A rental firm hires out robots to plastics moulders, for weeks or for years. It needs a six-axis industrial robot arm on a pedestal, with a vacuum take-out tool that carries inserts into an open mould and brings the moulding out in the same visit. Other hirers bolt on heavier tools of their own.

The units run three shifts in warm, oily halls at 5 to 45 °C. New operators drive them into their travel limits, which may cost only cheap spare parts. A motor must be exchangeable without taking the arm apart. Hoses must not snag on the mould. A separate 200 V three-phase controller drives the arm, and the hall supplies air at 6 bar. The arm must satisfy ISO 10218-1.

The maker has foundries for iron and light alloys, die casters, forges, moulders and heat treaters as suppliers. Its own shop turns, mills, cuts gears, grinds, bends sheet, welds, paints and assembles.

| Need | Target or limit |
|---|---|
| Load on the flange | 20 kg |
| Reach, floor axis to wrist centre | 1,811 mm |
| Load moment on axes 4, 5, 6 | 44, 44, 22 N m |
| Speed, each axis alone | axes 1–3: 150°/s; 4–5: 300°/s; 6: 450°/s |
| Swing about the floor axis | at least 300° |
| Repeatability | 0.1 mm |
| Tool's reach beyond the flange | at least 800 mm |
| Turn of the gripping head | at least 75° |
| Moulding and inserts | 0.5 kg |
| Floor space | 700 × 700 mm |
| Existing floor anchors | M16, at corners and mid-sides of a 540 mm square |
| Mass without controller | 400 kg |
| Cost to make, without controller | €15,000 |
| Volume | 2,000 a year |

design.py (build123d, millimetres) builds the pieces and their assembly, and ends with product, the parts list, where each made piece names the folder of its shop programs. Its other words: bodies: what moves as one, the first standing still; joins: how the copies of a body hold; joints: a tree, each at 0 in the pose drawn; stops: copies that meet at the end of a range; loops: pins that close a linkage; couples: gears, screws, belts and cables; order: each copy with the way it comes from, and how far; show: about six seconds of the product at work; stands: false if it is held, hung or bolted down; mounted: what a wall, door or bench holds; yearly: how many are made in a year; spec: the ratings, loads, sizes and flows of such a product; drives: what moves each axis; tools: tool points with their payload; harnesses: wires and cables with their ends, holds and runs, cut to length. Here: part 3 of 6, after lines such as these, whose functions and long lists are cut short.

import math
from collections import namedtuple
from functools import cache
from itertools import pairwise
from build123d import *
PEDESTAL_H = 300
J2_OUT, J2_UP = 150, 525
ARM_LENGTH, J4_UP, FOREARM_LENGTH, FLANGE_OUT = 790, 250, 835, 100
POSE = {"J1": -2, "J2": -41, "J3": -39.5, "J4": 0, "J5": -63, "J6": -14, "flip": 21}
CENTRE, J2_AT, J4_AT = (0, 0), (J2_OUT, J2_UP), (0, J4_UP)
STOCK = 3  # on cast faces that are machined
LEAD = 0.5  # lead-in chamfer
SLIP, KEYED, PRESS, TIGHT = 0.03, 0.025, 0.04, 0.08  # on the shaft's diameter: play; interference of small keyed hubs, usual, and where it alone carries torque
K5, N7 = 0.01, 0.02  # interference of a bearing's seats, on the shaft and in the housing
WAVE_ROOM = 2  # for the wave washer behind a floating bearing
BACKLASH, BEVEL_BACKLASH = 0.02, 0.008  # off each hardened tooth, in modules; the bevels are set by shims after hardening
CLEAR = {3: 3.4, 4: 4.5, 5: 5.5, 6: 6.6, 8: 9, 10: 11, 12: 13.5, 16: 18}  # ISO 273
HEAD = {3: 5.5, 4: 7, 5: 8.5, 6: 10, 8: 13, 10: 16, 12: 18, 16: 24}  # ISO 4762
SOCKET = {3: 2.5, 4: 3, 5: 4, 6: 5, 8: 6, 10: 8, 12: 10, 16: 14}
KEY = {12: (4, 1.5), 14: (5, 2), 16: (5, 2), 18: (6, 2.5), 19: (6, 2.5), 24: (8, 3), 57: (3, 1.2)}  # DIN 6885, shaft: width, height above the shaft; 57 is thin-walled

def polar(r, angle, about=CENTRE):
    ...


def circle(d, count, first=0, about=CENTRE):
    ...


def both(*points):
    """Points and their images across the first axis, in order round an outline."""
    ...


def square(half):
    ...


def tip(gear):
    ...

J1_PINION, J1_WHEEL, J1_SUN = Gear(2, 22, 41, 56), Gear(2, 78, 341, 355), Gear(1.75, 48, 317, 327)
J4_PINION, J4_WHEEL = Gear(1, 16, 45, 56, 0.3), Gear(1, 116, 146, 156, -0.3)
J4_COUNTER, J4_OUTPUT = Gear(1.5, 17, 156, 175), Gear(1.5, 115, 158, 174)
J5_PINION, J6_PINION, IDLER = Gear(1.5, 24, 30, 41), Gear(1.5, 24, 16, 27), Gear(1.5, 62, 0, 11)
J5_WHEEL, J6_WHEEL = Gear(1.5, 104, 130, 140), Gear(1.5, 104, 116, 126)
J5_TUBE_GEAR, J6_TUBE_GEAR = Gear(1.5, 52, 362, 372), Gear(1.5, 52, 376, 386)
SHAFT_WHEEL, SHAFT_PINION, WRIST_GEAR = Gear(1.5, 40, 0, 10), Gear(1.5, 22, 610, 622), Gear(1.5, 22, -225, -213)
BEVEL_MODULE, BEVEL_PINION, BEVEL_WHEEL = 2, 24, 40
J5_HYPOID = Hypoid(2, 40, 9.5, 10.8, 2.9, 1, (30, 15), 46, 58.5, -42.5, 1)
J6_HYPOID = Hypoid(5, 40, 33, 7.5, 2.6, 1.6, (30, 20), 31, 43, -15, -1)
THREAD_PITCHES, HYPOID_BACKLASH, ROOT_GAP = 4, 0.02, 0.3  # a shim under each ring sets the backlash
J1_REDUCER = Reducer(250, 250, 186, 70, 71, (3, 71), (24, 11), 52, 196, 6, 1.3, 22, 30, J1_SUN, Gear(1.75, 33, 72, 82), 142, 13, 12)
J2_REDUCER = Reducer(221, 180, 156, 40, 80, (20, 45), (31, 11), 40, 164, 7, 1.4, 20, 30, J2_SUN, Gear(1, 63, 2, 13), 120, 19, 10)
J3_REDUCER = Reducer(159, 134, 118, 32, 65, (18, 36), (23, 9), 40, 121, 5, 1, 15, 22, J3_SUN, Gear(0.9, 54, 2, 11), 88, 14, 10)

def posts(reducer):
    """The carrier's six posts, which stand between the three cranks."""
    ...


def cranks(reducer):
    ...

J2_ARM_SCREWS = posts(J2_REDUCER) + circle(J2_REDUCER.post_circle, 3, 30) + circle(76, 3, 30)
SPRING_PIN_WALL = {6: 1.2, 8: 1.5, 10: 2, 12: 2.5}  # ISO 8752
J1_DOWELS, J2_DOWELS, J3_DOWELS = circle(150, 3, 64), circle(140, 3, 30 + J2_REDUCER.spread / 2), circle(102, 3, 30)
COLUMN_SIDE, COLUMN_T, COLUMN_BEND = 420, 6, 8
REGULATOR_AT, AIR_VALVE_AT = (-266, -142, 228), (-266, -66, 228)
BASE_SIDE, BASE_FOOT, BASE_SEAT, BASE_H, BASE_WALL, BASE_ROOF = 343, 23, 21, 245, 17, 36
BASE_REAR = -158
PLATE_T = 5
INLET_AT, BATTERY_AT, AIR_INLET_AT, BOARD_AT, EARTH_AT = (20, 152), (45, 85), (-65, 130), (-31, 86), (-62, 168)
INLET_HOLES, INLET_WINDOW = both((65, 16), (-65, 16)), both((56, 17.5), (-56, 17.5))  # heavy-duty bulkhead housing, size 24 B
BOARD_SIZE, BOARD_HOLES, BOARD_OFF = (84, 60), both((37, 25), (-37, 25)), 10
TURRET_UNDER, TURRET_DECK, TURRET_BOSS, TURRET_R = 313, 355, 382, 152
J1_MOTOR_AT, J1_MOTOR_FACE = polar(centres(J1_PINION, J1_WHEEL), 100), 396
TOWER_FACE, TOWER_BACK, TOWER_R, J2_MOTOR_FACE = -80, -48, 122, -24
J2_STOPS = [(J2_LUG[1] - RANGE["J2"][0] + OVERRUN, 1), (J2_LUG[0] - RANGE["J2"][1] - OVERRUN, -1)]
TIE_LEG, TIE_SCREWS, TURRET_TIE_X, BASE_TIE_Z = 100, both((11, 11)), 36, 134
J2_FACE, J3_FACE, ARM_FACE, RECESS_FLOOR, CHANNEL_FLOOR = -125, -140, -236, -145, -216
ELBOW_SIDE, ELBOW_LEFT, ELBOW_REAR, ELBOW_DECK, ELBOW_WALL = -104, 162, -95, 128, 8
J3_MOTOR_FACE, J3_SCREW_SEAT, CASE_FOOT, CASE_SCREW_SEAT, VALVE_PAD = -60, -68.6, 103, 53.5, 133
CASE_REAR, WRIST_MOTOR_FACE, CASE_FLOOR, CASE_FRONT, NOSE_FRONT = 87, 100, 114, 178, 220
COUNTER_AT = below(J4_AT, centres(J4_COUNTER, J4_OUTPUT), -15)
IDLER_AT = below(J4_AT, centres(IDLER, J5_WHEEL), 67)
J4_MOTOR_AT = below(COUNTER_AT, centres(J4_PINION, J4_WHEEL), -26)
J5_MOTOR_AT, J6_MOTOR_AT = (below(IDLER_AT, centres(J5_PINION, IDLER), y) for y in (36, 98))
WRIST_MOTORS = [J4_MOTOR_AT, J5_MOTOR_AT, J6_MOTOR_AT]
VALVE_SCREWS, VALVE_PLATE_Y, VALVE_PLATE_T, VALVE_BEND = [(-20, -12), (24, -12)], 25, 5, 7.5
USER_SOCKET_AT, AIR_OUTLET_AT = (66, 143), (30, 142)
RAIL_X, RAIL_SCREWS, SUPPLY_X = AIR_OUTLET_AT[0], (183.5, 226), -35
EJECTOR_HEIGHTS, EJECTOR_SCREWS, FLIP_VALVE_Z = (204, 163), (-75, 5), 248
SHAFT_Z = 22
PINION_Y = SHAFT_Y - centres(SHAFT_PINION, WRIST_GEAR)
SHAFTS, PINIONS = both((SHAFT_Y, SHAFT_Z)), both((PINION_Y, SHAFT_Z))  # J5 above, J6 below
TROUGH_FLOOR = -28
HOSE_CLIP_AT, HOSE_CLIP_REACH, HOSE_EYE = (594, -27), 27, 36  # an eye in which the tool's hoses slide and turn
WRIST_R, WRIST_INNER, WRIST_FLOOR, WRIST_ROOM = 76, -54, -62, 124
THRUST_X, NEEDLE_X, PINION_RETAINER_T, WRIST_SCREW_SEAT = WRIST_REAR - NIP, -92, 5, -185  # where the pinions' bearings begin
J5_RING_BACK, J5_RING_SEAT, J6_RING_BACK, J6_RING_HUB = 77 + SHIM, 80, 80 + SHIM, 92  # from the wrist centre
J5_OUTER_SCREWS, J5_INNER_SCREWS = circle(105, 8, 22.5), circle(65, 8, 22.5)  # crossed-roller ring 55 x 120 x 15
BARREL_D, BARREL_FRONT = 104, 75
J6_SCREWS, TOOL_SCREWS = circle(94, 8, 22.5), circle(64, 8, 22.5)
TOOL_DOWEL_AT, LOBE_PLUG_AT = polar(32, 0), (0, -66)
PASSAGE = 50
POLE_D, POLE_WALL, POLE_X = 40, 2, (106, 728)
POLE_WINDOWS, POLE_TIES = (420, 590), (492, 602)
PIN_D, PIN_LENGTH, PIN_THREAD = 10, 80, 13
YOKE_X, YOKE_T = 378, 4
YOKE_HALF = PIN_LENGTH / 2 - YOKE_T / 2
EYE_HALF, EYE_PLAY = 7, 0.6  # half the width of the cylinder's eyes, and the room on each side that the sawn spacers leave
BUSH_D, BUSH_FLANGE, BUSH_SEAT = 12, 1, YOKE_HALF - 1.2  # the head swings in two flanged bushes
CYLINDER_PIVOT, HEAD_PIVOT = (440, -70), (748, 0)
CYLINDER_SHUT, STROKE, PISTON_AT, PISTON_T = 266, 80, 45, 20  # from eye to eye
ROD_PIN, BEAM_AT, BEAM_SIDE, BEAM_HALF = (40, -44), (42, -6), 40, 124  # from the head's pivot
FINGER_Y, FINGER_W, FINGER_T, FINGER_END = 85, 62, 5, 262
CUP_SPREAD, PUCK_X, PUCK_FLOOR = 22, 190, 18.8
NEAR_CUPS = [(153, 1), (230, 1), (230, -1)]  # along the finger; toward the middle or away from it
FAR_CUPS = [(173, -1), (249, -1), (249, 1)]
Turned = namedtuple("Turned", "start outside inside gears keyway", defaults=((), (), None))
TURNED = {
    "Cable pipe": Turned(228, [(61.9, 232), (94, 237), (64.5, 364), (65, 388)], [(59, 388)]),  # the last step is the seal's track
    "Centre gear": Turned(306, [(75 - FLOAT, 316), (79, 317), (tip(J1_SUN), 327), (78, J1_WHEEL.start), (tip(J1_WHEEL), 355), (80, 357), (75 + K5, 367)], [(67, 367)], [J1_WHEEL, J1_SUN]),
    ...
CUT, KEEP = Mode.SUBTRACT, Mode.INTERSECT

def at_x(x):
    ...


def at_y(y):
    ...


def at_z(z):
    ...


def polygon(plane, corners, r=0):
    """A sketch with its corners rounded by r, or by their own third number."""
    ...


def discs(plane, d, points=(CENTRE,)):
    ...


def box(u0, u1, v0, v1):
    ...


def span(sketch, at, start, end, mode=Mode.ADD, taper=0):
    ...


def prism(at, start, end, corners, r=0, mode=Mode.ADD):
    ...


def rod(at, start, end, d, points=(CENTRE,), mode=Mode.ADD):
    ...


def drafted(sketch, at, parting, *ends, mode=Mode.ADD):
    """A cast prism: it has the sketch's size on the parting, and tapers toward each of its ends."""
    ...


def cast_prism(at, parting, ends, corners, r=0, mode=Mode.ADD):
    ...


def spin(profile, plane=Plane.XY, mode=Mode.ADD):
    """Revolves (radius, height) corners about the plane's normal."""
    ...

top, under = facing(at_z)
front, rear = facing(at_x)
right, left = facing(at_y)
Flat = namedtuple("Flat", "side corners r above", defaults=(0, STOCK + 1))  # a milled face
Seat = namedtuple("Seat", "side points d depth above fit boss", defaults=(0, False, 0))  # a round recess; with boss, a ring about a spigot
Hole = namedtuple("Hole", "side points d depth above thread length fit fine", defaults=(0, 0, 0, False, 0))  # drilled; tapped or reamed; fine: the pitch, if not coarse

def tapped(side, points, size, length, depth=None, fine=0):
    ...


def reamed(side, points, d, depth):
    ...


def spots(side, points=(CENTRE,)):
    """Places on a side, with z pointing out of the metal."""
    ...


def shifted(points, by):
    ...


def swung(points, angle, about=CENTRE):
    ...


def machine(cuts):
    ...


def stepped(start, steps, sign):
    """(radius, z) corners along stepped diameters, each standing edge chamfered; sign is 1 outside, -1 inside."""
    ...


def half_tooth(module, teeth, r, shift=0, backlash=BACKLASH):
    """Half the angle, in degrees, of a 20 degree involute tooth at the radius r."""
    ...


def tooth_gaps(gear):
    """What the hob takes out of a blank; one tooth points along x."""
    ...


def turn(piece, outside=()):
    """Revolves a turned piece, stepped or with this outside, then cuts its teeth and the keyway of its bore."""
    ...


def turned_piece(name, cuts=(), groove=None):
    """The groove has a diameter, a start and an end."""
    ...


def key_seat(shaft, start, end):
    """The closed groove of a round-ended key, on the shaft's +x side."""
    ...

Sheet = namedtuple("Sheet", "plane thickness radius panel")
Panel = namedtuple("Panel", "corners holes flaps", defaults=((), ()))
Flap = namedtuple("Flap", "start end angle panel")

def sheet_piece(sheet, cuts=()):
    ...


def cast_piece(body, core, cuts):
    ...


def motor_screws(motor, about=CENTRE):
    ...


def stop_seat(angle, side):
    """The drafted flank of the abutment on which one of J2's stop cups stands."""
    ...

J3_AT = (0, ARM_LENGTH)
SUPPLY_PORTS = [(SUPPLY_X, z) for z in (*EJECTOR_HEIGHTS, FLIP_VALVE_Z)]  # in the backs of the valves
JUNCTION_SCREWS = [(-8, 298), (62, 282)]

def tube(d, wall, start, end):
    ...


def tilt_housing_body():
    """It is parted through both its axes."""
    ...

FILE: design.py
@cache
def tilt_housing_core():
    with BuildPart() as core:
        spin([(0, -15), (25.5, -15), (25.5, 18), (40, 18.5), (40, 100), (0, 100)], at_x(0))
        drafted(discs(at_y(-85), 50), at_y, -85, -46)
        cast_prism(at_y, 0, [-10, 10], [(26, -34), (49, -34), (49, -58, 2), (61, -58, 3), (61, -71, 3), (50, -71, 3)])  # the oil's way to the plug
    return core.part


TILT_HOUSING_CUTS = [
    Seat(front(BARREL_FRONT), [CENTRE], BARREL_D + 28, 0, STOCK + 1),
    Seat(front(BARREL_FRONT), [CENTRE], 85, 59, fit=True),
    Seat(front(16), [CENTRE], 62, 8, fit=True),
    Seat(front(8), [CENTRE], 56, 4),
    tapped(front(BARREL_FRONT), J6_SCREWS, 3, 8),
    Seat(front(72), [LOBE_PLUG_AT], 13, 0, STOCK),
    tapped(front(72), [LOBE_PLUG_AT], 6, 10),
    Seat(right(WRIST_FLOOR), [CENTRE], 84, 0, STOCK + 1),
    Seat(right(WRIST_FLOOR), [CENTRE], 118, 9.5, fit=True, boss=75),
    Seat(right(WRIST_FLOOR), [CENTRE], 55, 16, fit=True),
    Seat(right(-46), [CENTRE], 53, 12.8),
    Seat(right(-33.2), [CENTRE], 53, 2.4, boss=30),  # the boss walls the seat of the flange's seal
    tapped(right(WRIST_FLOOR), J5_INNER_SCREWS, 5, 13.5, 15),
]


def make_tilt_housing():
    return cast_piece(tilt_housing_body(), tilt_housing_core(), TILT_HOUSING_CUTS)


BEVEL_CONE = BEVEL_MODULE * math.hypot(BEVEL_PINION, BEVEL_WHEEL) / 2  # from the apex, which is the wrist centre, to the heel


def on_cone(teeth, height, share=1):
    """(radius, z) of a point so high above a bevel gear's pitch cone at the heel, moved along its ray to a share of the distance."""
    s = BEVEL_MODULE * teeth / 2 / BEVEL_CONE
    c = math.sqrt(1 - s * s)
    return share * (BEVEL_CONE * s + height * c), share * (BEVEL_CONE * c - height * s)


def bevel_gap(teeth, share):
    """The corners of the tooth gap that lies on the x axis (Tredgold's involute), from one tip round to the other."""
    back = on_cone(teeth, 0)[0] * BEVEL_CONE / on_cone(teeth, 0)[1]
    virtual = 2 * back / BEVEL_MODULE
    flank = []
    for height in (1.2, 0.75, 0.35, 0, -0.3, -0.6, -0.85, -1.2):
        r = back + height * BEVEL_MODULE
        along, across = polar(r, 180 / virtual - half_tooth(BEVEL_MODULE, virtual, r, backlash=BEVEL_BACKLASH))
        flank.append((*on_cone(teeth, along - back, share), across * share))
    return [(x, y, z) for x, z, y in flank] + [(x, -y, z) for x, z, y in reversed(flank)]


def bevel_outside(teeth, start, steps):
    """The blank's outside from the toe: face cone, then the turned steps."""
    heel = on_cone(teeth, BEVEL_MODULE)
    return [(heel[0] * start / heel[1], start), (steps[0][0] / 2, heel[1])] + stepped(start, steps, 1)[2:]


def bevel_gear(name, teeth, cuts=()):
    piece = TURNED[name]
    with BuildPart() as gap:
        loft([Face(Wire.make_polygon(bevel_gap(teeth, share))) for share in (0.62, 1.1)], ruled=True)
    with BuildPart() as gear:
        turn(piece, bevel_outside(teeth, piece.start, piece.outside))
        with PolarLocations(0, teeth):
            add(gap.part, mode=CUT)
        machine(cuts)
    return gear.part


BEVEL_KEY_SEAT = key_seat(16, 78, 94.5)
BEVEL_PINION_CUTS = [tapped(top(J6_RING_HUB - 0.5), [CENTRE], 5, 12), Seat(under(31.4), [CENTRE], 32, 2.4), BEVEL_KEY_SEAT, BEVEL_KEY_SEAT._replace(side=rear(-5))]


def make_bevel_pinion():
    return bevel_gear("Bevel pinion", BEVEL_PINION, BEVEL_PINION_CUTS)


def make_bevel_wheel():
    return bevel_gear("Bevel wheel", BEVEL_WHEEL)


def make_bevel_cartridge():
    return turned_piece("Bevel cartridge")


def make_bevel_spacer():
    return turned_piece("Bevel spacer")


SPINDLE_KEY = (57, 27, 49)
SPINDLE_NUT_CUTS = [Flat(under(18), swung(box(-36, 36, -2.2, 2.2), angle), 2.1, 1.5) for angle in (0, 90)]  # for a peg spanner
J6_BEARING_HOUSING_CUTS = [Hole(top(89), J6_SCREWS, CLEAR[3], 15)]
FLANGE_CUTS = [tapped(top(FLANGE_OUT), TOOL_SCREWS, 4, 7.5), reamed(top(FLANGE_OUT), [TOOL_DOWEL_AT], 4, 7), key_seat(*SPINDLE_KEY)]
HOUSING_GROOVE = (82.6, 64, 66)  # for an O-ring of 1.5


def make_j6_bearing_housing():
    return turned_piece("J6 bearing housing", J6_BEARING_HOUSING_CUTS, HOUSING_GROOVE)


def make_flange():
    return turned_piece("Flange", FLANGE_CUTS)


def make_spindle_spacer():
    return turned_piece("Spindle spacer")


def make_spindle_nut():
    return turned_piece("Spindle nut", SPINDLE_NUT_CUTS)

# ================================================================ tool
POLE_FLANGE_CUTS = [Hole(top(POLE_X[0]), TOOL_SCREWS, CLEAR[4], 7), Hole(top(POLE_X[0]), [TOOL_DOWEL_AT], 4.1, 7)]
POLE_CUTS = [Flat(right(-13), box(-9, 9, start, start + 60), 8, 8) for start in POLE_WINDOWS]  # hose windows
POLE_TIE_HOLES = Hole(left(POLE_D / 2), [(u, x) for x in POLE_TIES for u in (-6, 6)], 5, 6)
HEAD_BEAM_CUTS = [Flat(side(s * (BEAM_SIDE / 2 - 3)), box(-28, 28, -14, 14), 8) for side, s in ((rear, -1), (front, 1))]  # hose windows


def make_pole_flange():
    return turned_piece("Pole flange", POLE_FLANGE_CUTS)


def make_pole_collar():
    return turned_piece("Pole collar")


def make_pole():
    with BuildPart() as pole:
        add(tube(POLE_D, POLE_WALL, *POLE_X))
        machine([*POLE_CUTS, POLE_TIE_HOLES])
    return pole.part


def yoke(x, half, low, high, bore, cheek):
    """A U of sheet across the pole; the cheek's corners are (x, z) of the tool."""
    edge, bent = half - YOKE_T, x + 2 * YOKE_T

    def panel(u):
        return Panel([(u(low), 0), *[(u(z), along - bent, r) for along, z, r in cheek], (u(high), 0)])

    return Sheet(at_x(x), YOKE_T, YOKE_T, Panel(box(-edge, edge, low, high), [(0, 0, bore)], [
        Flap((-edge, low), (-edge, high), 90, panel(lambda z: z - low)), Flap((edge, high), (edge, low), 90, panel(lambda z: high - z))]))


CYLINDER_YOKE = yoke(YOKE_X, YOKE_HALF, -84, 30, POLE_D + 0.3, [(454, -84, 10), (454, -58, 10), (402, 2, 8), (398, 30, 5)])
CYLINDER_YOKE_CUTS = [reamed(right(-YOKE_HALF - YOKE_T), [CYLINDER_PIVOT], PIN_D, YOKE_T + 2), Hole(left(YOKE_HALF + YOKE_T), [CYLINDER_PIVOT], 8.2, YOKE_T + 2)]
PIVOT_YOKE = yoke(POLE_X[1], BUSH_SEAT - YOKE_T, -21, 21, 34, [(760, -11, 9), (760, 11, 9)])
BUSH_SEATS = [right(-BUSH_SEAT), left(BUSH_SEAT)]
PIVOT_YOKE_CUTS = [reamed(side, [HEAD_PIVOT], BUSH_D, YOKE_T + 2) for side in BUSH_SEATS]
HEAD_EAR = Sheet(at_y(0), YOKE_T, 0, Panel([(-16, 10, 10), (-10, -16, 10), (34, -60, 10), (68, -46, 10), (68, 20, 5), (18, 20, 10)],
                                           [[(*p, 2) for p in shifted(square(BEAM_SIDE / 2 + 0.15), BEAM_AT)]]))
HEAD_EAR_CUTS = [reamed(left(0), [CENTRE, ROD_PIN], PIN_D, YOKE_T + 2)]
CLAMPED_EAR_CUTS = [Hole(left(0), [CENTRE, ROD_PIN], 8.2, YOKE_T + 2)]
FINGER = Sheet(at_z(-FINGER_T / 2), FINGER_T, 0, Panel(both((FINGER_END, FINGER_W / 2, 6), (BEAM_AT[0] + BEAM_SIDE / 2, FINGER_W / 2))))
CUP_HOLES = sorted({(x, s * CUP_SPREAD) for x, _ in NEAR_CUPS + FAR_CUPS for s in (-1, 1)})
SENSOR_HOLES = both((212, 25), (198, 25))
FINGER_CUTS = [tapped(top(FINGER_T / 2), CUP_HOLES + [(PUCK_X, 0)], 5, FINGER_T + 2), tapped(top(FINGER_T / 2), SENSOR_HOLES, 4, FINGER_T + 2)]
PIN_SPACER = (14, 1.5, 0, YOKE_HALF - EYE_HALF - EYE_PLAY)


def make_cylinder_yoke():
    return sheet_piece(CYLINDER_YOKE, CYLINDER_YOKE_CUTS)


def make_pivot_yoke():
    return sheet_piece(PIVOT_YOKE, PIVOT_YOKE_CUTS)


def make_head_ear():
    return sheet_piece(HEAD_EAR, HEAD_EAR_CUTS)


def make_clamped_ear():
    return sheet_piece(HEAD_EAR, CLAMPED_EAR_CUTS)


def make_finger():
    return sheet_piece(FINGER, FINGER_CUTS)


def make_pin_spacer():
    return tube(*PIN_SPACER)


def head_beam_tube():
    with BuildPart() as beam:
        with BuildSketch(at_y(BEAM_HALF)):
            RectangleRounded(BEAM_SIDE, BEAM_SIDE, 4)
            RectangleRounded(BEAM_SIDE - 4, BEAM_SIDE - 4, 2, mode=CUT)
        extrude(amount=2 * BEAM_HALF)
    return beam.part


def make_head_beam():
    with BuildPart() as beam:
        add(head_beam_tube())
        machine(HEAD_BEAM_CUTS)
    return beam.part


def make_puck():
    return turned_piece("Puck")


# ================================================================ bought: fasteners, bearings, seals
def hexagon(across):
    return circle(across / math.cos(math.radians(30)), 6)


@cache
def make_screw(d, length):
    with BuildPart() as screw:
        r = HEAD[d] / 2
        spin([(0, -length), (d / 2 - 0.4, -length), (d / 2, 0.4 - length), (d / 2, 0), (r, 0), (r, 0.9 * d), (r - 0.1 * d, d), (0, d)])
        prism(at_z, d, 0.45 * d, hexagon(SOCKET[d]), mode=CUT)
    return screw.part


@cache
def make_seal_plug(d, length):
    with BuildPart() as plug:
        add(Pos(0, 0, 1) * make_screw(d, length + 1))
        rod(at_z, 0, 1, HEAD[d] + 0.6)
    return plug.part


@cache
def make_ring(bore, outside, width):
    """A washer or a spacer; without a bore, a dowel or a cell."""
    return tube(outside, (outside - bore) / 2, 0, width)


@cache
def make_spring_pin(d, length):  # ISO 8752, as it sits in its hole
    wall = SPRING_PIN_WALL[d]
    with BuildPart() as pin:
        spin(stepped(0, [(d + PRESS, length)], 1) + [(d / 2 - wall, length), (d / 2 - wall, 0)])
        prism(at_z, 0, length, box(0, d, -d / 16, d / 16), mode=CUT)
    return pin.part


@cache
def make_key(shaft, start, end):
    width, height = KEY[shaft]
    with BuildPart() as key:
        prism(at_x, shaft / 2 + height - width, shaft / 2 + height, box(-width / 2, width / 2, start, end), width / 2 - 0.01)
    return key.part


def make_bevel_key():
    with BuildPart() as key:
        prism(at_x, 5, 10, box(-2.5, 2.5, J6_RING_BACK, J6_RING_BACK + 11))
    return key.part


@cache
def make_bearing_ring(bore, outside, width, outer, screws=(), beaded=True):
    """One ring of a bearing."""
    r, bead = (bore + 0.32 * (outside - bore)) / 2 + 0.05 * outer, min(width, (outside - bore) / 2) / 4
    row = [(r, width / 2 + bead), (r + bead, width / 2), (r, width / 2 - bead)] if beaded else []
    seat = stepped(0, [(outside if outer else bore, width)], 1 if outer else -1)
    with BuildPart() as ring:
        spin(seat + [(r, width), *row, (r, 0)])
        if screws:
            rod(at_z, 0, width, CLEAR[5], screws, CUT)
            if outer:
                rod(at_z, width - 5.5, width, 9.5, screws, CUT)
    return ring.part


def make_needle_bearing(shaft, outside, width):
    return make_ring(shaft + 2 * SLIP, outside, width)


def make_wave_washer(bore, outside, thickness):
    rise = (WAVE_ROOM + 0.2 - thickness) / 2
    rims = [Edge.make_spline([(*polar(d / 2, angle), rise - 0.1 + polar(rise, 3 * angle)[0]) for angle in range(0, 360, 15)], periodic=True, parameters=list(range(25))) for d in (bore, outside)]
    with BuildPart() as washer:
        add(Solid.extrude(Face.make_surface_from_curves(*rims), (0, 0, thickness)))
    return washer.part


def make_snap_ring(bore, outside, width, gap):
    with BuildPart() as ring:
        add(make_ring(bore, outside, width))
        prism(at_z, 0, width, box(0, outside, -gap / 2, gap / 2), mode=CUT)
    return ring.part


def make_pinion_nut():  # KM0, DIN 981
    with BuildPart() as nut:
        spin([(5, 0), (6.75, 0), (9, 1.3), (9, 4), (5, 4)])
        for angle in range(0, 360, 90):
            prism(at_z, 0, 4, swung(box(7, 10, -1.5, 1.5), angle), mode=CUT)
    return nut.part


def make_flush_plug(d):
    with BuildPart() as plug:
        rod(at_z, -d, 0, d)
        prism(at_z, 0, -d / 2, hexagon(d / 2), mode=CUT)
    return plug.part


@cache
def make_oil_seal(shaft, outside, width):
    """Its open side, toward +z, faces the oil."""
    r, big, wall = shaft / 2, (outside + 0.15) / 2, min(2, width / 3)  # DIN 3760 press allowance
    with BuildPart() as seal:
        spin([(r + 0.6, 0), (big - LEAD, 0), (big, LEAD), (big, width - LEAD), (big - LEAD, width), (big - wall, width), (big - wall, wall), (r + 1.2 * wall, wall),
              (r + 1.2 * wall, width - 1), (r + 0.6, width - 1), (r - 0.02, width - 2), (r - 0.02, width - 2.6)])
    return seal.part


@cache
def make_o_ring(bore, cord):
    with BuildPart() as ring:
        Torus((bore + cord) / 2, cord / 2)
    return ring.part


def make_eye_bolt():  # DIN 580, M10
    with BuildPart() as bolt:
        spin([(0, -17), (5, -17), (5, 0), (12.5, 0), (12.5, 3), (7, 8), (0, 8)])
        with Locations(Pos(0, 0, 24) * Rot(90, 0, 0)):
            Torus(17, 4.5)
    return bolt.part


def make_sight_glass():
    with BuildPart() as glass:
        prism(at_z, 0, 5, hexagon(19))
        rod(at_z, -7, 0, 16)
        rod(at_z, 3.5, 5, 13, mode=CUT)
    return glass.part


# ================================================================ bought: motors and reducers
# A motor's two sockets, power with brake and encoder: the mouth, the way it faces, its size and its length.
Socket = namedtuple("Socket", "at out size length")
J1_SOCKETS = [Socket((78, -24, -124), (0, 1, 0), 28, 30), Socket((73, -24, -178), (0, 1, 0), 18, 22)]
J2_SOCKETS = [Socket((-14, -78, -160), (0, 0, 1), 28, 30), Socket((16, -73, -160), (0, 0, 1), 18, 22)]
J3_SOCKETS = [Socket((67, -12, -100), (1, 0, 0), 28, 14), Socket((65, -12, -140), (1, 0, 0), 18, 12)]
WRIST_SOCKETS = [Socket((0, -30.5, -16), (0, -1, 0), 16, 2), Socket((0, -30.5, -30.5), (0, -1, 0), 12, 2)]


def motor_octagon(motor):
    half = motor.frame / 2
    cut = (motor.circle / 2 - HEAD[motor.screw] / 2 - 1) * math.sqrt(2) - half
    return both((half, cut), (cut, half), (-cut, half), (-half, cut))


def motor_seal(motor):
    return motor.pilot + 3, 2 if motor.frame > 100 else 1.5


def make_stator(motor, sockets):
    size, long, journal = motor.frame, motor.length, motor.shaft / 2 + 2.03
    bore, cord = motor_seal(motor)
    with BuildPart() as stator:
        prism(at_z, -motor.flange, 0, square(size / 2), size / 9)
        prism(at_z, -long, -motor.flange, motor_octagon(motor))
        rod(at_z, 0, motor.pilot_h, motor.pilot - SLIP)
        rod(at_z, -motor.flange, 0, CLEAR[motor.screw], motor_screws(motor), CUT)
        for socket in sockets:
            mouth = Plane(socket.at, z_dir=socket.out)
            extrude(polygon(mouth, square(socket.size / 2), 2), -socket.length)
        # the rooms of the rotor and the brake, and the groove of the flange's O-ring
        spin([(0, 9), (journal, 9), (journal, -0.15 * long), (0.28 * size, -0.15 * long), (0.28 * size, -0.68 * long), (journal, -0.68 * long),
              (journal, -0.75 * long), (0.42 * size, -0.75 * long), (0.42 * size, -long), (0, -long)], mode=CUT)
        spin(box(bore / 2 - 0.2 * cord, bore / 2 + 1.2 * cord, -0.8 * cord, 0), mode=CUT)
    return stator.part


def make_rotor(motor):
    size, long, journal = motor.frame, motor.length, motor.shaft / 2 + 2
    drums = [(0.27 * size, -0.18 * long, -0.65 * long), (0.36 * size, -0.79 * long, -0.81 * long), (0.2 * size, -long - 8, -long - 10)]  # magnets, brake disc, code disc
    with BuildPart() as rotor:
        spin([(0, motor.shaft_end), (motor.shaft / 2 - LEAD, motor.shaft_end), (motor.shaft / 2 - 0.01, motor.shaft_end - LEAD), (motor.shaft / 2 - 0.01, motor.shoulder), (journal, motor.shoulder),
              *[c for r, a, b in drums for c in ((journal, a), (r, a), (r, b), (journal, b))], (journal, -long - 12), (0, -long - 12)])
        add(make_key(motor.shaft, motor.shoulder + 2, motor.shaft_end - 1))
        rod(at_z, motor.shaft_end - 2.6 * motor.draw, motor.shaft_end, motor.draw, mode=CUT)
    return rotor.part


def make_brake(motor):
    size, long, bore = motor.frame, motor.length, motor.shaft / 2 + 4
    with BuildPart() as brake:
        spin(box(bore, 0.42 * size, -long, -0.75 * long))
        spin(box(bore, 0.38 * size, -0.81 * long - 0.2, -0.79 * long + 0.2), mode=CUT)
    return brake.part


def make_encoder(motor):
    size, long, end = motor.frame, motor.length, motor.length + motor.cap
    r = 22 + size / 9
    with BuildPart() as cap:
        prism(at_z, -long, -long - 5, motor_octagon(motor), 3)
        spin([(0, -long - 4), (0.47 * size, -long - 4), (0.45 * size, -long - 10), (min(r, 0.42 * size), -long - 14), (min(r, 0.42 * size) - 2, -end, 5), (0, -end)])
        rod(at_z, -long, 6 - end, 0.48 * size, mode=CUT)
    return cap.part


def disc_zone(reducer):
    start, thick = reducer.discs
    return start - 0.5, start + 2 * thick + 1.5


def main_bearings(reducer, r):
    low, high = disc_zone(reducer)
    return [[(r, z - 3), (r + 3, z), (r, z + 3)] for z in (low - 5, high + 7)]


def make_reducer_case(reducer, screws, d, tapped_to=0, dowels=()):
    (start, end), (low, high), r = reducer.flange, disc_zone(reducer), reducer.carrier / 2 + 0.05
    steps = [(reducer.outside - SLIP, end)] if reducer is J1_REDUCER else [(reducer.spigot - 2, start), (reducer.outside, end), (reducer.spigot - SLIP, reducer.length - 2)]
    first, last = min(start, 4), steps[-1][1]
    near, far = main_bearings(reducer, r)
    with BuildPart() as case:
        spin(stepped(first, steps, 1) + [(r, first), *near, (r, low), (reducer.pin_circle / 2, low), (reducer.pin_circle / 2, high), (r, high), *far, (r, last)][::-1])
        rod(at_z, low, high, reducer.pin, circle(reducer.pin_circle, reducer.pins))
        rod(at_z, end, end - tapped_to if tapped_to else start, d, screws, CUT)
        if dowels:
            rod(at_z, end, end - 11, d, dowels, CUT)
        spin(box(106.6, 109.4, end - 1.6, end) if reducer is J1_REDUCER else box(reducer.spigot / 2 - 1.6, reducer.spigot / 2, last - 6.4, last - 3.6), mode=CUT)  # O-ring groove
    return case.part


def make_carrier(reducer):
    (low, high), r, planet = disc_zone(reducer), reducer.carrier / 2 - SLIP / 2, reducer.planet
    near, far = main_bearings(reducer, r)
    with BuildPart() as carrier:
        spin([(reducer.bore / 2, 0), (r - 1.4, 0), (r, 1.4), *near, (r, low - 0.1), (reducer.bore / 2, low - 0.1)])
        spin([(reducer.bore / 2, high + 0.1), (r, high + 0.1), *far, (r, reducer.length), (reducer.bore / 2, reducer.length)])
        rod(at_z, low - 1, high + 1, 1.7 * reducer.bolt, posts(reducer))
        rod(at_z, 0, reducer.length, reducer.journal + 0.06, cranks(reducer), CUT)
        if reducer is J1_REDUCER:
            spin(box(48, 50 - SLIP / 2, -3, 0))
            rod(at_z, reducer.length - 10, reducer.length, 95 - N7, mode=CUT)
            spin(box(86.6, 89.4, 0, 1.6), mode=CUT)  # O-ring groove
            rod(at_z, reducer.length - 12, reducer.length, 88, mode=CUT)
            rod(at_z, 0, 16, 12, J1_DOWELS, CUT)
        else:
            rod(at_z, planet.start - 0.4, planet.end + 1, tip(planet) + 1.5, cranks(reducer), CUT)
            rod(at_z, 0, planet.start, tip(planet) - 6, cranks(reducer), CUT)
            rod(at_z, 0, 14, *((10, J2_DOWELS) if reducer is J2_REDUCER else (8, J3_DOWELS)), CUT)
        if reducer is J2_REDUCER:
            rod(at_z, 0, 24, reducer.bolt, J2_ARM_SCREWS, CUT)
        else:
            rod(at_z, 0, reducer.length, CLEAR[reducer.bolt], posts(reducer), CUT)
            rod(at_z, reducer.length - reducer.bolt - 1, reducer.length, HEAD[reducer.bolt] + 1.5, posts(reducer), CUT)
    return carrier.part


def make_crank(reducer):
    (start, thick), planet = reducer.discs, reducer.planet
    with BuildPart() as crank:
        rod(at_z, planet.start, planet.end, tip(planet))
        span(tooth_gaps(planet), at_z, planet.start, planet.end, CUT)
        rod(at_z, 6, max(planet.end, reducer.length) - 3, reducer.journal)
        for k, side in enumerate((1, -1)):
            rod(at_z, start + k * (thick + 1), start + k * (thick + 1) + thick, reducer.cam, [(side * reducer.throw, 0)])
    return crank.part


def make_cycloid_disc(reducer, side):
    (start, thick), n, r, e = reducer.discs, reducer.pins, reducer.pin_circle / 2, side * reducer.throw
    z = start if side > 0 else start + thick + 1

    def flank(step):
        t = 2 * math.pi * step / (12 * (n - 1))
        normal = Vector(r * math.cos(t) - e * n * math.cos(n * t), r * math.sin(t) - e * n * math.sin(n * t)).normalized()
        return Vector(r * math.cos(t) - e * math.cos(n * t), r * math.sin(t) - e * math.sin(n * t), z) - normal * (reducer.pin / 2 + 0.2)

    lobes = Wire([Edge.make_three_point_arc(flank(k), flank(k + 1), flank(k + 2)) for k in range(0, 12 * (n - 1), 2)])
    with BuildPart() as disc:
        extrude(Face(lobes), thick, dir=(0, 0, 1))
        rod(at_z, z, z + thick, reducer.cam + 0.08, cranks(reducer), CUT)
        rod(at_z, z, z + thick, 1.7 * reducer.bolt + 2 * reducer.throw + 1, posts(reducer), CUT)
        rod(at_z, z, z + thick, reducer.bore + 2 * reducer.throw, mode=CUT)
    return disc.part


def half_thread(pair, r, flank):
    """From the middle of the crest to a flank, along the pinion, at the radius r; flank 1 faces the shank, -1 the end."""
    return pair.land / 2 + (pair.tip - r) * math.tan(math.radians(pair.leans[flank < 0]))


def ring_flank(pair, r, drop, flank):
    """The angle on the ring to which a flank of the rolling thread reaches, at the radius r and so far below the pinion's axis."""
    chord, reached = math.sqrt(pair.tip**2 - drop**2), []
    for step in range(-40, 41):
        across = chord * step / 40
        offset = SHAFT_Z + across
        along = math.sqrt(r**2 - offset**2) - pair.lead * math.atan2(across, drop) / math.tau
        along -= flank * (half_thread(pair, math.hypot(across, drop), flank) + HYPOID_BACKLASH / 2)
        reached.append(math.degrees(math.asin(offset / r)) + 360 * along / pair.lead * pair.starts / pair.teeth)
    return min(reached) if flank > 0 else max(reached)


def ring_root(pair):
    return -PINION_Y - pair.tip - ROOT_GAP


def ring_teeth(pair):
    """What the pinion's thread leaves standing as the two roll."""
    radii = [pair.inner + (pair.outer - pair.inner) * k / 8 for k in range(9)]

    def section(depth):
        drop = pair.tip - max(depth, 0.05)
        near, far = ([Vector(*polar(r, 180 - pair.side * (ring_flank(pair, r, drop, flank) + pitch)), ring_root(pair) + ROOT_GAP + depth) for r in radii]
                     for flank, pitch in ((-1, 0), (1, 360 / pair.teeth)))
        return Face(Wire([Edge.make_spline(near, parameters=radii), Edge.make_line(near[-1], far[-1]), Edge.make_spline(far[::-1], parameters=radii), Edge.make_line(far[0], near[0])]))

    with BuildPart(mode=Mode.PRIVATE) as tooth:
        loft([section(depth) for depth in (-2 * ROOT_GAP, 0.2, 0.7, 1.5, pair.depth)], ruled=True)
    add([Rot(0, 0, 360 * k / pair.teeth) * tooth.part for k in range(pair.teeth)])


def make_j5_hypoid_ring():
    """It is screwed through the J5 bearing to the tilting housing."""
    inner, outer, root = J5_HYPOID.inner - 0.5, J5_HYPOID.outer + 0.5, ring_root(J5_HYPOID)
    with BuildPart() as ring:
        spin([(25, J5_RING_BACK), (38, J5_RING_BACK), (38, 78), (outer, 78), (outer, root), (inner, root), (inner - 1, 84.5), (25, 84.5)])
        rod(at_z, J5_RING_BACK, J5_RING_SEAT, CLEAR[5], J5_INNER_SCREWS, CUT)
        rod(at_z, J5_RING_SEAT, 84.5, 9.5, J5_INNER_SCREWS, CUT)
        ring_teeth(J5_HYPOID)
    return ring.part


def make_j6_hypoid_ring():
    """It lies inside J5's, keyed to the bevel pinion."""
    outer, root = J6_HYPOID.outer + 0.5, ring_root(J6_HYPOID)
    with BuildPart() as ring:
        spin([(8, J6_RING_BACK + LEAD), (8 + LEAD, J6_RING_BACK), (13, J6_RING_BACK), (13, 85.5), (outer, 85.5), (outer, root), (13, root), (13, J6_RING_HUB), (8, J6_RING_HUB)])
        prism(at_z, J6_RING_BACK, J6_RING_HUB, box(-10.3, 10.3, -2.5, 2.5), mode=CUT)
        ring_teeth(J6_HYPOID)
    return ring.part


WRIST_KEY, PINION_END = (12, -222, -208), -230


def make_hypoid_pinion(pair):
    pitch, root = pair.lead / pair.starts, pair.tip - pair.depth - ROOT_GAP
    start = pair.end - THREAD_PITCHES * pitch
    shank = [(22, start)] if pair is J5_HYPOID else [(22, -60), (14.5, start)]  # J6's passes over J5's ring

    def at(r, flank, k):
        return Vector(*polar(r, 360 * pair.side * (k / pair.starts - (start + flank * half_thread(pair, r, flank)) / pair.lead)), start)

    edges = []
    for k in range(pair.starts):
        edges += [Edge.make_spline([at(root + (pair.tip - root) * step / 8, flank, k) for step in range(9)]) for flank in (1, -1)]
        for r, a, b in ((pair.tip, at(pair.tip, 1, k), at(pair.tip, -1, k)), (root, at(root, -1, k), at(root, 1, k + 1))):
            edges.append(Edge.make_three_point_arc(a, Vector(a.X + b.X, a.Y + b.Y).normalized() * r + (0, 0, start), b))
    one_pitch = Solid.extrude_linear_with_rotation(Face(Wire.combine(edges)[0]), (0, 0, start), (0, 0, pitch), -360 * pair.side / pair.starts)
    with BuildPart() as pinion:
        turn(Turned(PINION_END, [(10, -223.5), (12 + KEYED, THRUST_X + 0.5), (15 + K5, THRUST_X + 22), (20, NEEDLE_X - 4), *shank]))
        machine([key_seat(*WRIST_KEY)])
        add([Pos(0, 0, k * pitch) * one_pitch for k in range(THREAD_PITCHES)], clean=False)
    return pinion.part


# ================================================================ bought: connections and pneumatics
INSERT = both((55.5, 17), (-55.5, 17))


def make_inlet():
    """Heavy-duty bulkhead housing with its locking lever; z points out of the plate."""
    with BuildPart() as inlet:
        prism(at_z, 0, 4, box(-70, 70, -21.5, 21.5), 4)
        prism(at_z, 4, 27, box(-60, 60, -21.5, 21.5), 4)
        prism(at_z, 0, 27, INSERT, 2, CUT)
        rod(at_z, 0, 4, CLEAR[4], INLET_HOLES, CUT)
        for s in (-1, 1):
            prism(at_x, s * 59.5, s * 61.1, [(-4, 10), (6, 8), (32, 26), (28, 34), (-4, 20)], 2)
        rod(at_x, -60.5, 60.5, 8, [(27, 28)])
    return inlet.part


def make_inlet_insert():
    """A frame with six modules: three of 8 pins for the motors, 12 for the brakes, 17 for the encoders and 12 for the user."""
    power, twelve = ([(x, step * (k - (rows - 1) / 2)) for x in (-3.2, 3.2) for k in range(rows)] for rows, step in ((4, 7), (6, 5)))
    seventeen = [(1.3 * x, y) for x, y in twelve] + [(0, 5 * k) for k in range(-2, 3)]
    with BuildPart() as insert:
        prism(at_z, -12, 20, INSERT, 2)
        for k, (d, pins) in enumerate([(2.5, power)] * 3 + [(1.6, twelve), (1.6, seventeen), (1.6, twelve)]):
            rod(at_z, 20, 26, d, shifted(pins, (14.7 * (k - 2.5), 0)))
    return insert.part


CELLS, CELL = square(13.4), (26, 50)


def make_battery_box():
    with BuildPart() as holder:
        prism(at_z, 0, 2, box(-32, 32, -41, 41), 4)
        prism(at_z, -51, 0, square(29), 4)
        rod(at_z, 2 - CELL[1], 2, CELL[0] + 0.4, CELLS, CUT)
        rod(at_z, 0, 2, CLEAR[4], both((0, 36)), CUT)
    return holder.part


def make_battery_lid():
    with BuildPart() as lid:
        prism(at_z, 2, 5, box(-32, 32, -41, 41), 4)
        rod(at_z, 2, 5, CLEAR[4], both((0, 36)), CUT)
    return lid.part


def make_pillar():
    with BuildPart() as pillar:
        prism(at_z, 0, BOARD_OFF, hexagon(5.5))
        rod(at_z, -4, 0, 3)
        rod(at_z, 3, BOARD_OFF, 3, mode=CUT)
    return pillar.part


BULKHEAD_LENGTH = 12


def make_air_elbow():
    """Each end has a socket for the 8 mm hose."""
    with BuildPart() as elbow:
        rod(at_z, -BULKHEAD_LENGTH, 0, 16)
        prism(at_z, 0, 12, hexagon(19))
        spin([(0, 12), (7.5, 12), (7.5, 40, 4), (0, 40)])
        rod(at_x, -22, 0, 14, [(0, 31)])
        spin([(0, -BULKHEAD_LENGTH), (4, -BULKHEAD_LENGTH), (4, 6), (2.75, 6), (2.75, 34), (0, 34)], mode=CUT)
        rod(at_x, -22, 0, 5, [(0, 31)], CUT)
        rod(at_x, -22, -5, 8, [(0, 31)], CUT)
    return elbow.part


SUPPLY_OUT, PORT_OUT, SUPPLY_REACH = 17, 12, 16
VACUUM_X, VACUUM_AT, PORT_THREAD = -130, (-17, 0), (9.73, 0.907)  # the cylinder's ports are G1/8


def make_push_in_elbow(thread, out, hose):
    with BuildPart() as elbow:
        spin([(0, -7), (thread / 2, -7), (thread / 2, 0), (6.5, 0), (6.5, out + 7, 3), (0, out + 7)])
        prism(at_z, out - 11, out - 6, hexagon(14))
        rod(at_x, 0, SUPPLY_REACH, hose + 4, [(0, out)])
        rod(at_z, -7, out + 2.5, 5, mode=CUT)
        rod(at_x, 0, SUPPLY_REACH, hose - 2, [(0, out)], CUT)
    return elbow.part


def supply_port():
    rod(at_y, VALVE_PLATE_Y, VALVE_PLATE_Y - 10, 10, [(SUPPLY_X, 0)], CUT)


def make_user_socket():
    with BuildPart() as socket:
        rod(at_z, -10, 0, 16)
        prism(at_z, 0, 4, hexagon(19))
        rod(at_z, 4, 15, 12)
    return socket.part


def make_air_unit(bowl):
    """A filter regulator, or the soft-start valve beside it, on its wall bracket; the origin lies between its ports."""
    wall = -COLUMN_SIDE / 2 - REGULATOR_AT[0]
    with BuildPart() as unit:
        prism(at_z, -22, 26, box(-26, 26, -30, 30), 6)
        if bowl:
            rod(at_z, 26, 36, 30)
            spin([(0, -22), (24, -22), (23, -122, 10), (9, -124), (9, -152, 2), (0, -152)])
            for angle in range(45, 360, 90):  # windows in the bowl's guard
                prism(at_z, -100, -32, swung(box(21, 26, -4, 4), angle), mode=CUT)
            rod(at_z, 26, 28.5, 7, both((19, 23), (-19, 23)))  # the bonnet's screws
        else:
            prism(at_z, -110, -22, box(-28, 22, -22, 22), 4)
            prism(at_z, -60, 10, box(-48, -26, -16, 16), 3)
        rod(at_y, -38, 38, 16)
        rod(at_y, -38, 38, 6, mode=CUT)
        prism(at_y, -36, 36, [(20, 24), (wall, 24), (wall, 46), (wall - 2, 46), (wall - 2, 26), (20, 26)])
        rod(at_x, wall - 3, wall, CLEAR[6], [(-29, 37), (29, 37)], CUT)
    return unit.part


def make_regulator_knob():
    with BuildPart() as knob:
        spin([(0, 36), (15, 36), (15, 26), (22, 26), (21, 44), (17, 46), (19, 48), (18, 81, 3), (0, 81)])
    return knob.part


def make_ejector():
    with BuildPart() as ejector:
        prism(at_x, -91, 18, box(-30, VALVE_PLATE_Y, -16, 16), 2)
        prism(at_y, -30, -28, box(-70, 0, -8, 8), 2, CUT)
        prism(at_x, -116, -91, box(-28, 22, -14, 14), 7)
        spin([(0, -116), (11, -116), (11, -158), (8, -158), (8, -172, 2), (0, -172)], at_x(0).shift_origin((0, 8, 0)))  # silencer
        rod(at_x, VACUUM_X, -116, 15, [VACUUM_AT])
        rod(at_x, VACUUM_X, VACUUM_X + 10, 10, [VACUUM_AT], CUT)
        rod(at_x, 18, 24, 12, [(-19, 0), (8, 0)])
        rod(at_y, -30, VALVE_PLATE_Y, CLEAR[4], [(x, 0) for x in EJECTOR_SCREWS], CUT)
        supply_port()
    return ejector.part


def make_ejector_panel():
    with BuildPart() as panel:
        prism(at_y, -28, -31, box(-69, -1, -7.5, 7.5), 2)
        prism(at_y, -31, -30.4, box(-44, -22, -5, 5), 1, CUT)  # display
        prism(at_y, -31, -33, both((-50, 4), (-58, 4), (-60, 2), (-67, 2)), 0.8)  # hand override
        rod(at_y, -31, -32, 4, [(-16, 0), (-8, 0)])  # keys
    return panel.part


PLUG_LENGTH = 28


def make_valve_plug():
    with BuildPart() as plug:
        spin([(0, 0), (6, 0), (6, -5), (7.5, -5), (7.5, 12), (6, 12), (4.5, PLUG_LENGTH), (0, PLUG_LENGTH)])
    return plug.part


def make_flip_valve():
    with BuildPart() as valve:
        prism(at_x, -92, 14, box(-5, VALVE_PLATE_Y, -10, 10), 2)
        rod(at_x, -104, -92, 11, [(4, 0), (18, 0)])
        prism(at_y, -3, 22, box(-88, -74, 10, 22), 3)
        rod(at_y, -5, VALVE_PLATE_Y, CLEAR[4], [(x, 0) for x in EJECTOR_SCREWS], CUT)
        supply_port()
    return valve.part


JUNCTION_Y, JUNCTION_GLANDS = VALVE_PLATE_Y + VALVE_PLATE_T, [(12, 54), (44, 54)]


def make_junction_box():
    with BuildPart() as case:
        prism(at_y, JUNCTION_Y, 80, box(-16, 70, 262, 316), 5)
        rod(at_y, JUNCTION_Y, JUNCTION_Y + 9, 4, JUNCTION_SCREWS, CUT)
        for x, y in JUNCTION_GLANDS:
            spin([(0, 316), (11, 316), (11, 330, 3), (7, 337), (0, 337)], Plane((x, y, 0)))
    return case.part


RAIL_INLET, RAIL_BORE_Y, RAIL_MOUTH = (RAIL_X, JUNCTION_Y + 32, 158), VALVE_PLATE_Y + SUPPLY_OUT, RAIL_X - 15


def make_supply_rail():
    """A hose leads from each of its three push-in outlets to a valve."""
    outlets = [(RAIL_BORE_Y, z) for _, z in SUPPLY_PORTS]
    with BuildPart() as rail:
        prism(at_y, JUNCTION_Y, JUNCTION_Y + 22, box(RAIL_X - 10, RAIL_X + 10, 149, 258), 1)
        rod(at_y, JUNCTION_Y + 22, RAIL_INLET[1], 13, [RAIL_INLET[::2]])
        rod(at_x, RAIL_MOUTH, RAIL_X, 10, outlets)
        rod(at_z, 154, 252, 8, [(RAIL_X, JUNCTION_Y + 15)], CUT)
        rod(at_y, JUNCTION_Y + 15, RAIL_INLET[1], 5, [RAIL_INLET[::2]], CUT)
        rod(at_x, RAIL_MOUTH, RAIL_X, 4, outlets, CUT)
        rod(at_y, JUNCTION_Y, JUNCTION_Y + 9, 4, [(RAIL_X, z) for z in RAIL_SCREWS], CUT)
    return rail.part


CYLINDER_PORTS, REED_SWITCHES, REED_LENGTH = (32, 198), [(7, 44), (-7, 124)], 27


def make_cylinder_barrel():  # ISO 15552, bore 32
    with BuildPart() as barrel:
        prism(at_z, 18, 212, square(22.5), 6)
        for z in (40, 189.2):  # seams of the end caps
            prism(at_z, z, z + 0.8, square(23), mode=CUT)
            prism(at_z, z, z + 0.8, square(21.7), 5.5)
        for start, end in ((18, 22), (212, 208)):  # their screws
            for at in square(16.25):
                prism(at_z, start, end, shifted(hexagon(6), at), mode=CUT)
        for a in range(0, 360, 90):  # sensor slots
            for s in (-7, 7):
                rod(at_z, 42, 188, 5, [polar(s, a + 90, polar(22, a))], CUT)
        prism(at_y, -EYE_HALF, EYE_HALF, [(-15, -16, 14), (15, -16, 14), (17, 18), (-17, 18)])
        rod(at_y, -EYE_HALF, EYE_HALF, PIN_D, mode=CUT)  # swivel eye MP6
        end = PISTON_AT + PISTON_T + STROKE
        spin([(0, PISTON_AT), (16, PISTON_AT), (16, end), (6.03, end), (6.03, 212), (0, 212)], mode=CUT)
        for port, chamber in zip(CYLINDER_PORTS, (PISTON_AT, end)):
            rod(at_y, -14.5, -30, PORT_THREAD[0], [(0, port)], CUT)
            rod(at_y, -9, -30, 2.5, [(0, port)], CUT)
            rod(at_z, port, chamber, 3, [(0, -11)], CUT)
    return barrel.part


def make_reed_switch():
    with BuildPart() as switch:
        rod(at_z, 0, REED_LENGTH, 5, [(0, -22)])
        prism(at_z, 0, REED_LENGTH, box(-2.2, 2.2, -24, -19), mode=KEEP)
    return switch.part


def make_piston_rod(length):
    piston = PISTON_AT + length - CYLINDER_SHUT
    with BuildPart() as piston_rod:
        spin([(0, piston), (15.96, piston), (15.96, piston + PISTON_T), (6, piston + PISTON_T), (6, length - 42), (8.5, length - 42), (8.5, length - 20), (6, length - 9), (0, length - 9)])
        rod(at_y, -EYE_HALF, EYE_HALF, 28, [(0, length)])  # rod eye ISO 8139
        rod(at_y, -EYE_HALF, EYE_HALF, PIN_D, [(0, length)], CUT)
    return piston_rod.part


def make_hose_clip():
    r = HOSE_EYE / 2
    with BuildPart() as clip:
        prism(at_z, 0, 2, box(-6, 6, -HOSE_CLIP_REACH, 6), 2)
        rod(at_x, -6, 6, 2 * r + 3, [(-HOSE_CLIP_REACH, r + 2.2)])
        rod(at_x, -6, 6, 2 * r, [(-HOSE_CLIP_REACH, r + 2.2)], CUT)
        rod(at_z, 0, 2, CLEAR[4], mode=CUT)
    return clip.part


def make_hose_bush():
    """It lines the flange's rear rim, over which the hoses bend."""
    rim, r = TURNED["Flange"].start, PASSAGE / 2
    with BuildPart() as bush:
        spin([(r + 1.5, rim - 1), (r + 1.5, rim), (r + 0.07, rim), (r + 0.07, rim + 15), (r - 0.5, rim + 16), (r - 2, rim + 16), (r - 6, rim + 9, 6), (r - 6, rim - 1, 7)])
    return bush.part


def make_pivot_bolt():
    r = (PIN_D - SLIP) / 2
    with BuildPart() as bolt:
        spin([(0, -PIN_LENGTH - PIN_THREAD), (4, -PIN_LENGTH - PIN_THREAD), (4, -PIN_LENGTH), (r, -PIN_LENGTH), (r, 0), (8, 0), (8, 6.2), (7.2, 7), (0, 7)])
        prism(at_z, 7, 2.8, hexagon(5), mode=CUT)
    return bolt.part


def make_pivot_bush():
    bore, outside = (PIN_D + SLIP) / 2, (BUSH_D + PRESS) / 2
    with BuildPart() as bush:
        spin([(bore, -YOKE_T), (outside - 0.3, -YOKE_T), (outside, LEAD - YOKE_T), (outside, 0), (9, 0), (9, BUSH_FLANGE), (bore, BUSH_FLANGE)])
    return bush.part


def make_lock_nut():
    with BuildPart() as nut:
        prism(at_z, 0, 6.8, hexagon(13))
        spin([(0, 6.8), (6.1, 6.8), (5.2, 9.2), (0, 9.2)])
        rod(at_z, 0, 9.2, 8, mode=CUT)
    return nut.part


def make_cup_holder():
    with BuildPart() as holder:
        rod(at_z, -5, 0, 5)
        rod(at_z, 0, 12, 14)
        rod(at_z, 12, 28, 12)
        rod(at_z, 4, 28, 4, mode=CUT)
    return holder.part


def make_cup():
    with BuildPart() as cup:
        spin([(5.8, 17), (10, 17), (12, 21), (18, 26), (20, 33), (18.5, 33), (14, 27.5), (5.8, 26)])
    return cup.part


def make_part_sensor(start, side):
    """A light sensor on the finger's edge; its tab lies on that side of the finger."""
    edge, face = -FINGER_W / 2, side * FINGER_T / 2
    with BuildPart() as sensor:
        prism(at_z, -9, 9, box(start, 250, edge - 16, edge - 1), 2)
        prism(at_z, -11, 11, box(246, 276, edge - 20, edge - 1), 2)
        prism(at_z, face, face + 2 * side, box(193, 217, edge - 2, -20))
        rod(at_z, -6, 6, CLEAR[4], SENSOR_HOLES[2:], CUT)
    return sensor.part


WORLD = Location()
BASE = Pos(0, 0, PEDESTAL_H)
TURRET = BASE * Rot(0, 0, POSE["J1"])
ARM = TURRET * Pos(J2_OUT, 0, J2_UP) * Rot(0, POSE["J2"], 0)

ELBOW = ARM * Pos(0, 0, ARM_LENGTH) * Rot(0, -POSE["J3"], 0)
FOREARM = ELBOW * Pos(0, 0, J4_UP) * Rot(POSE["J4"], 0, 0)
WRIST = FOREARM * Pos(FOREARM_LENGTH, 0, 0)
TILT = WRIST * Rot(0, -POSE["J5"], 0)
TOOL = TILT * Rot(POSE["J6"], 0, 0)
TOOL_HEAD = TOOL * Pos(HEAD_PIVOT[0], 0, HEAD_PIVOT[1]) * Rot(0, POSE["flip"], 0)
ROD_WAY = (TOOL.inverse() * TOOL_HEAD * Pos(ROD_PIN[0], 0, ROD_PIN[1])).position - Vector(CYLINDER_PIVOT[0], 0, CYLINDER_PIVOT[1])
CYLINDER = TOOL * Pos(CYLINDER_PIVOT[0], 0, CYLINDER_PIVOT[1]) * Rot(0, math.degrees(math.atan2(ROD_WAY.X, ROD_WAY.Z)), 0)
FINGERS = [TOOL_HEAD * Pos(0, s * FINGER_Y, BEAM_AT[1]) for s in (-1, 1)]


def on(frame, side, at=CENTRE, angle=0):
    return frame * spots(side, [at])[0] * Rot(0, 0, angle)


def set_out(frame, side, points, piece):
    return [frame * place * piece for place in spots(side, points)]


def set_round(frame, side, points, piece):
    """Copies whose x points away from their common middle."""
    places = spots(side, points)
    middle = sum((place.position for place in places), Vector()) / len(places)
    return [frame * Plane(place.position, x_dir=place.position - middle, z_dir=Plane(place).z_dir).location * piece for place in places]


def meshed(driver, driver_at, angle, gear, at):
    """The angle at which a gear's teeth fall into its driver's gaps."""
    line = math.degrees(math.atan2(at[1] - driver_at[1], at[0] - driver_at[0]))
    return line + 180 + (180 + (line - angle) * driver.teeth) / gear.teeth


# Each reducer: its carrier's place, and how far its case stands turned against the carrier.
CARRIERS = {J1_REDUCER: (BASE * Pos(0, 0, BASE_H), POSE["J1"]), J2_REDUCER: (on(ARM, left(J2_FACE), CENTRE, 180), -POSE["J2"]),
            J3_REDUCER: (on(ARM, left(J3_FACE), J3_AT, 180), -POSE["J3"])}


def carrier_place(reducer):
    return CARRIERS[reducer][0]


def case_place(reducer):
    return carrier_place(reducer) * Rot(0, 0, CARRIERS[reducer][1])


def crank_angle(reducer):
    return CARRIERS[reducer][1] * reducer.pins


def crank_places(reducer):
    return [on(carrier_place(reducer), top(0), at, crank_angle(reducer)) for at in cranks(reducer)]


def disc_place(reducer, side):
    return carrier_place(reducer) * Pos(*polar(side * reducer.throw, crank_angle(reducer)))


def sun_angle(reducer):
    return meshed(reducer.planet, cranks(reducer)[0], crank_angle(reducer), reducer.sun, CENTRE)


COUNTER_ANGLE = meshed(J4_OUTPUT, J4_AT, 0, J4_COUNTER, COUNTER_AT)
IDLER_ANGLE = meshed(J5_WHEEL, J4_AT, 0, IDLER, IDLER_AT)
RING_ANGLES = POSE["J5"], POSE["J5"] + (180 - POSE["J6"] * BEVEL_WHEEL) / BEVEL_PINION
PINION_ANGLES = [-angle * pair.teeth / pair.starts for angle, pair in zip(RING_ANGLES, (J5_HYPOID, J6_HYPOID))]
SHAFT_ANGLES = [meshed(WRIST_GEAR, pinion, angle, SHAFT_PINION, at) for pinion, angle, at in zip(PINIONS, PINION_ANGLES, SHAFTS)]
TUBE_ANGLES = [meshed(SHAFT_WHEEL, at, angle, J5_TUBE_GEAR, CENTRE) for at, angle in zip(SHAFTS, SHAFT_ANGLES)]
MOTORS = {1: on(TURRET, under(J1_MOTOR_FACE), J1_MOTOR_AT), 2: on(TURRET, right(J2_MOTOR_FACE), J2_AT), 3: on(ELBOW, right(J3_MOTOR_FACE)),
          **{axis: on(ELBOW, front(WRIST_MOTOR_FACE), at) for axis, at in zip((4, 5, 6), WRIST_MOTORS)}}
ROTOR_ANGLES = {1: -meshed(J1_WHEEL, CENTRE, sun_angle(J1_REDUCER) - POSE["J1"], J1_PINION, J1_MOTOR_AT),
                2: 180 - sun_angle(J2_REDUCER) - POSE["J2"], 3: 180 - sun_angle(J3_REDUCER) - POSE["J3"],
                4: meshed(J4_WHEEL, COUNTER_AT, COUNTER_ANGLE, J4_PINION, J4_MOTOR_AT),
                5: meshed(IDLER, IDLER_AT, IDLER_ANGLE, J5_PINION, J5_MOTOR_AT), 6: meshed(IDLER, IDLER_AT, IDLER_ANGLE, J6_PINION, J6_MOTOR_AT)}
ROTORS = {axis: MOTORS[axis] * Rot(0, 0, angle) for axis, angle in ROTOR_ANGLES.items()}
J4_LINE, J5_LINE, J6_LINE = on(ELBOW, front(0), J4_AT), on(TILT, right(0)), on(TOOL, front(0))
COUNTER_LINE, IDLER_LINE = on(ELBOW, front(0), COUNTER_AT, COUNTER_ANGLE), on(ELBOW, front(0), IDLER_AT, IDLER_ANGLE)
SHAFT_LINES = [on(FOREARM, front(0), at, angle) for at, angle in zip(SHAFTS, SHAFT_ANGLES)]
PINION_LINES = [on(WRIST, front(0), at, angle) for at, angle in zip(PINIONS, PINION_ANGLES)]
BARREL_LINE, BEVEL_LINE = on(TILT, front(0)), on(WRIST, right(0), CENTRE, RING_ANGLES[1])
PLATE_FACE = rear(BASE_REAR - PLATE_T)
INLET, BATTERY, BOARD = on(BASE, PLATE_FACE, INLET_AT, 180), on(BASE, PLATE_FACE, BATTERY_AT), on(BASE, front(BASE_REAR + BOARD_OFF), BOARD_AT)
AIR_INLET, AIR_OUTLET = on(BASE, PLATE_FACE, AIR_INLET_AT, -110), on(ELBOW, top(ELBOW_DECK - 1), AIR_OUTLET_AT, 90)
TIE_BRACKETS = [on(BASE, front(BASE_REAR), (INLET_AT[0], BASE_TIE_Z), -90), TURRET * Pos(TURRET_TIE_X, 0, TURRET_BOSS)]
HOSE_CLIP = on(FOREARM, left(TROUGH_FLOOR), HOSE_CLIP_AT)
STOP_CUPS = [on(TURRET, stop_seat(*stop)) for stop in J2_STOPS]
SUPPLY_ELBOWS = [on(ELBOW, left(VALVE_PLATE_Y), at) for at in SUPPLY_PORTS]
VACUUM_ELBOWS = [on(ELBOW * Pos(0, 0, z), rear(VACUUM_X), VACUUM_AT, angle) for z, angle in zip(EJECTOR_HEIGHTS, (-90, -125))]
PORT_ELBOWS = [on(CYLINDER, right(-22.5), (0, z), angle) for z, angle in zip(CYLINDER_PORTS, (205, 180))]
FLIPPED = Rot(180, 0, 0)
USER_SOCKET = on(ELBOW, top(ELBOW_DECK - 1), USER_SOCKET_AT)
EJECTORS, FLIP_VALVE = [ELBOW * Pos(0, 0, z) for z in EJECTOR_HEIGHTS], ELBOW * Pos(0, 0, FLIP_VALVE_Z)
PIVOTS = [on(TOOL, right(0), CYLINDER_PIVOT), on(TOOL_HEAD, right(0), ROD_PIN), on(TOOL_HEAD, right(0))]
CUPS = [on(finger, side, (x, -s * way * CUP_SPREAD)) for side, cups in ((under(-FINGER_T / 2), NEAR_CUPS), (top(FINGER_T / 2), FAR_CUPS))
        for finger, s in zip(FINGERS, (-1, 1)) for x, way in cups]
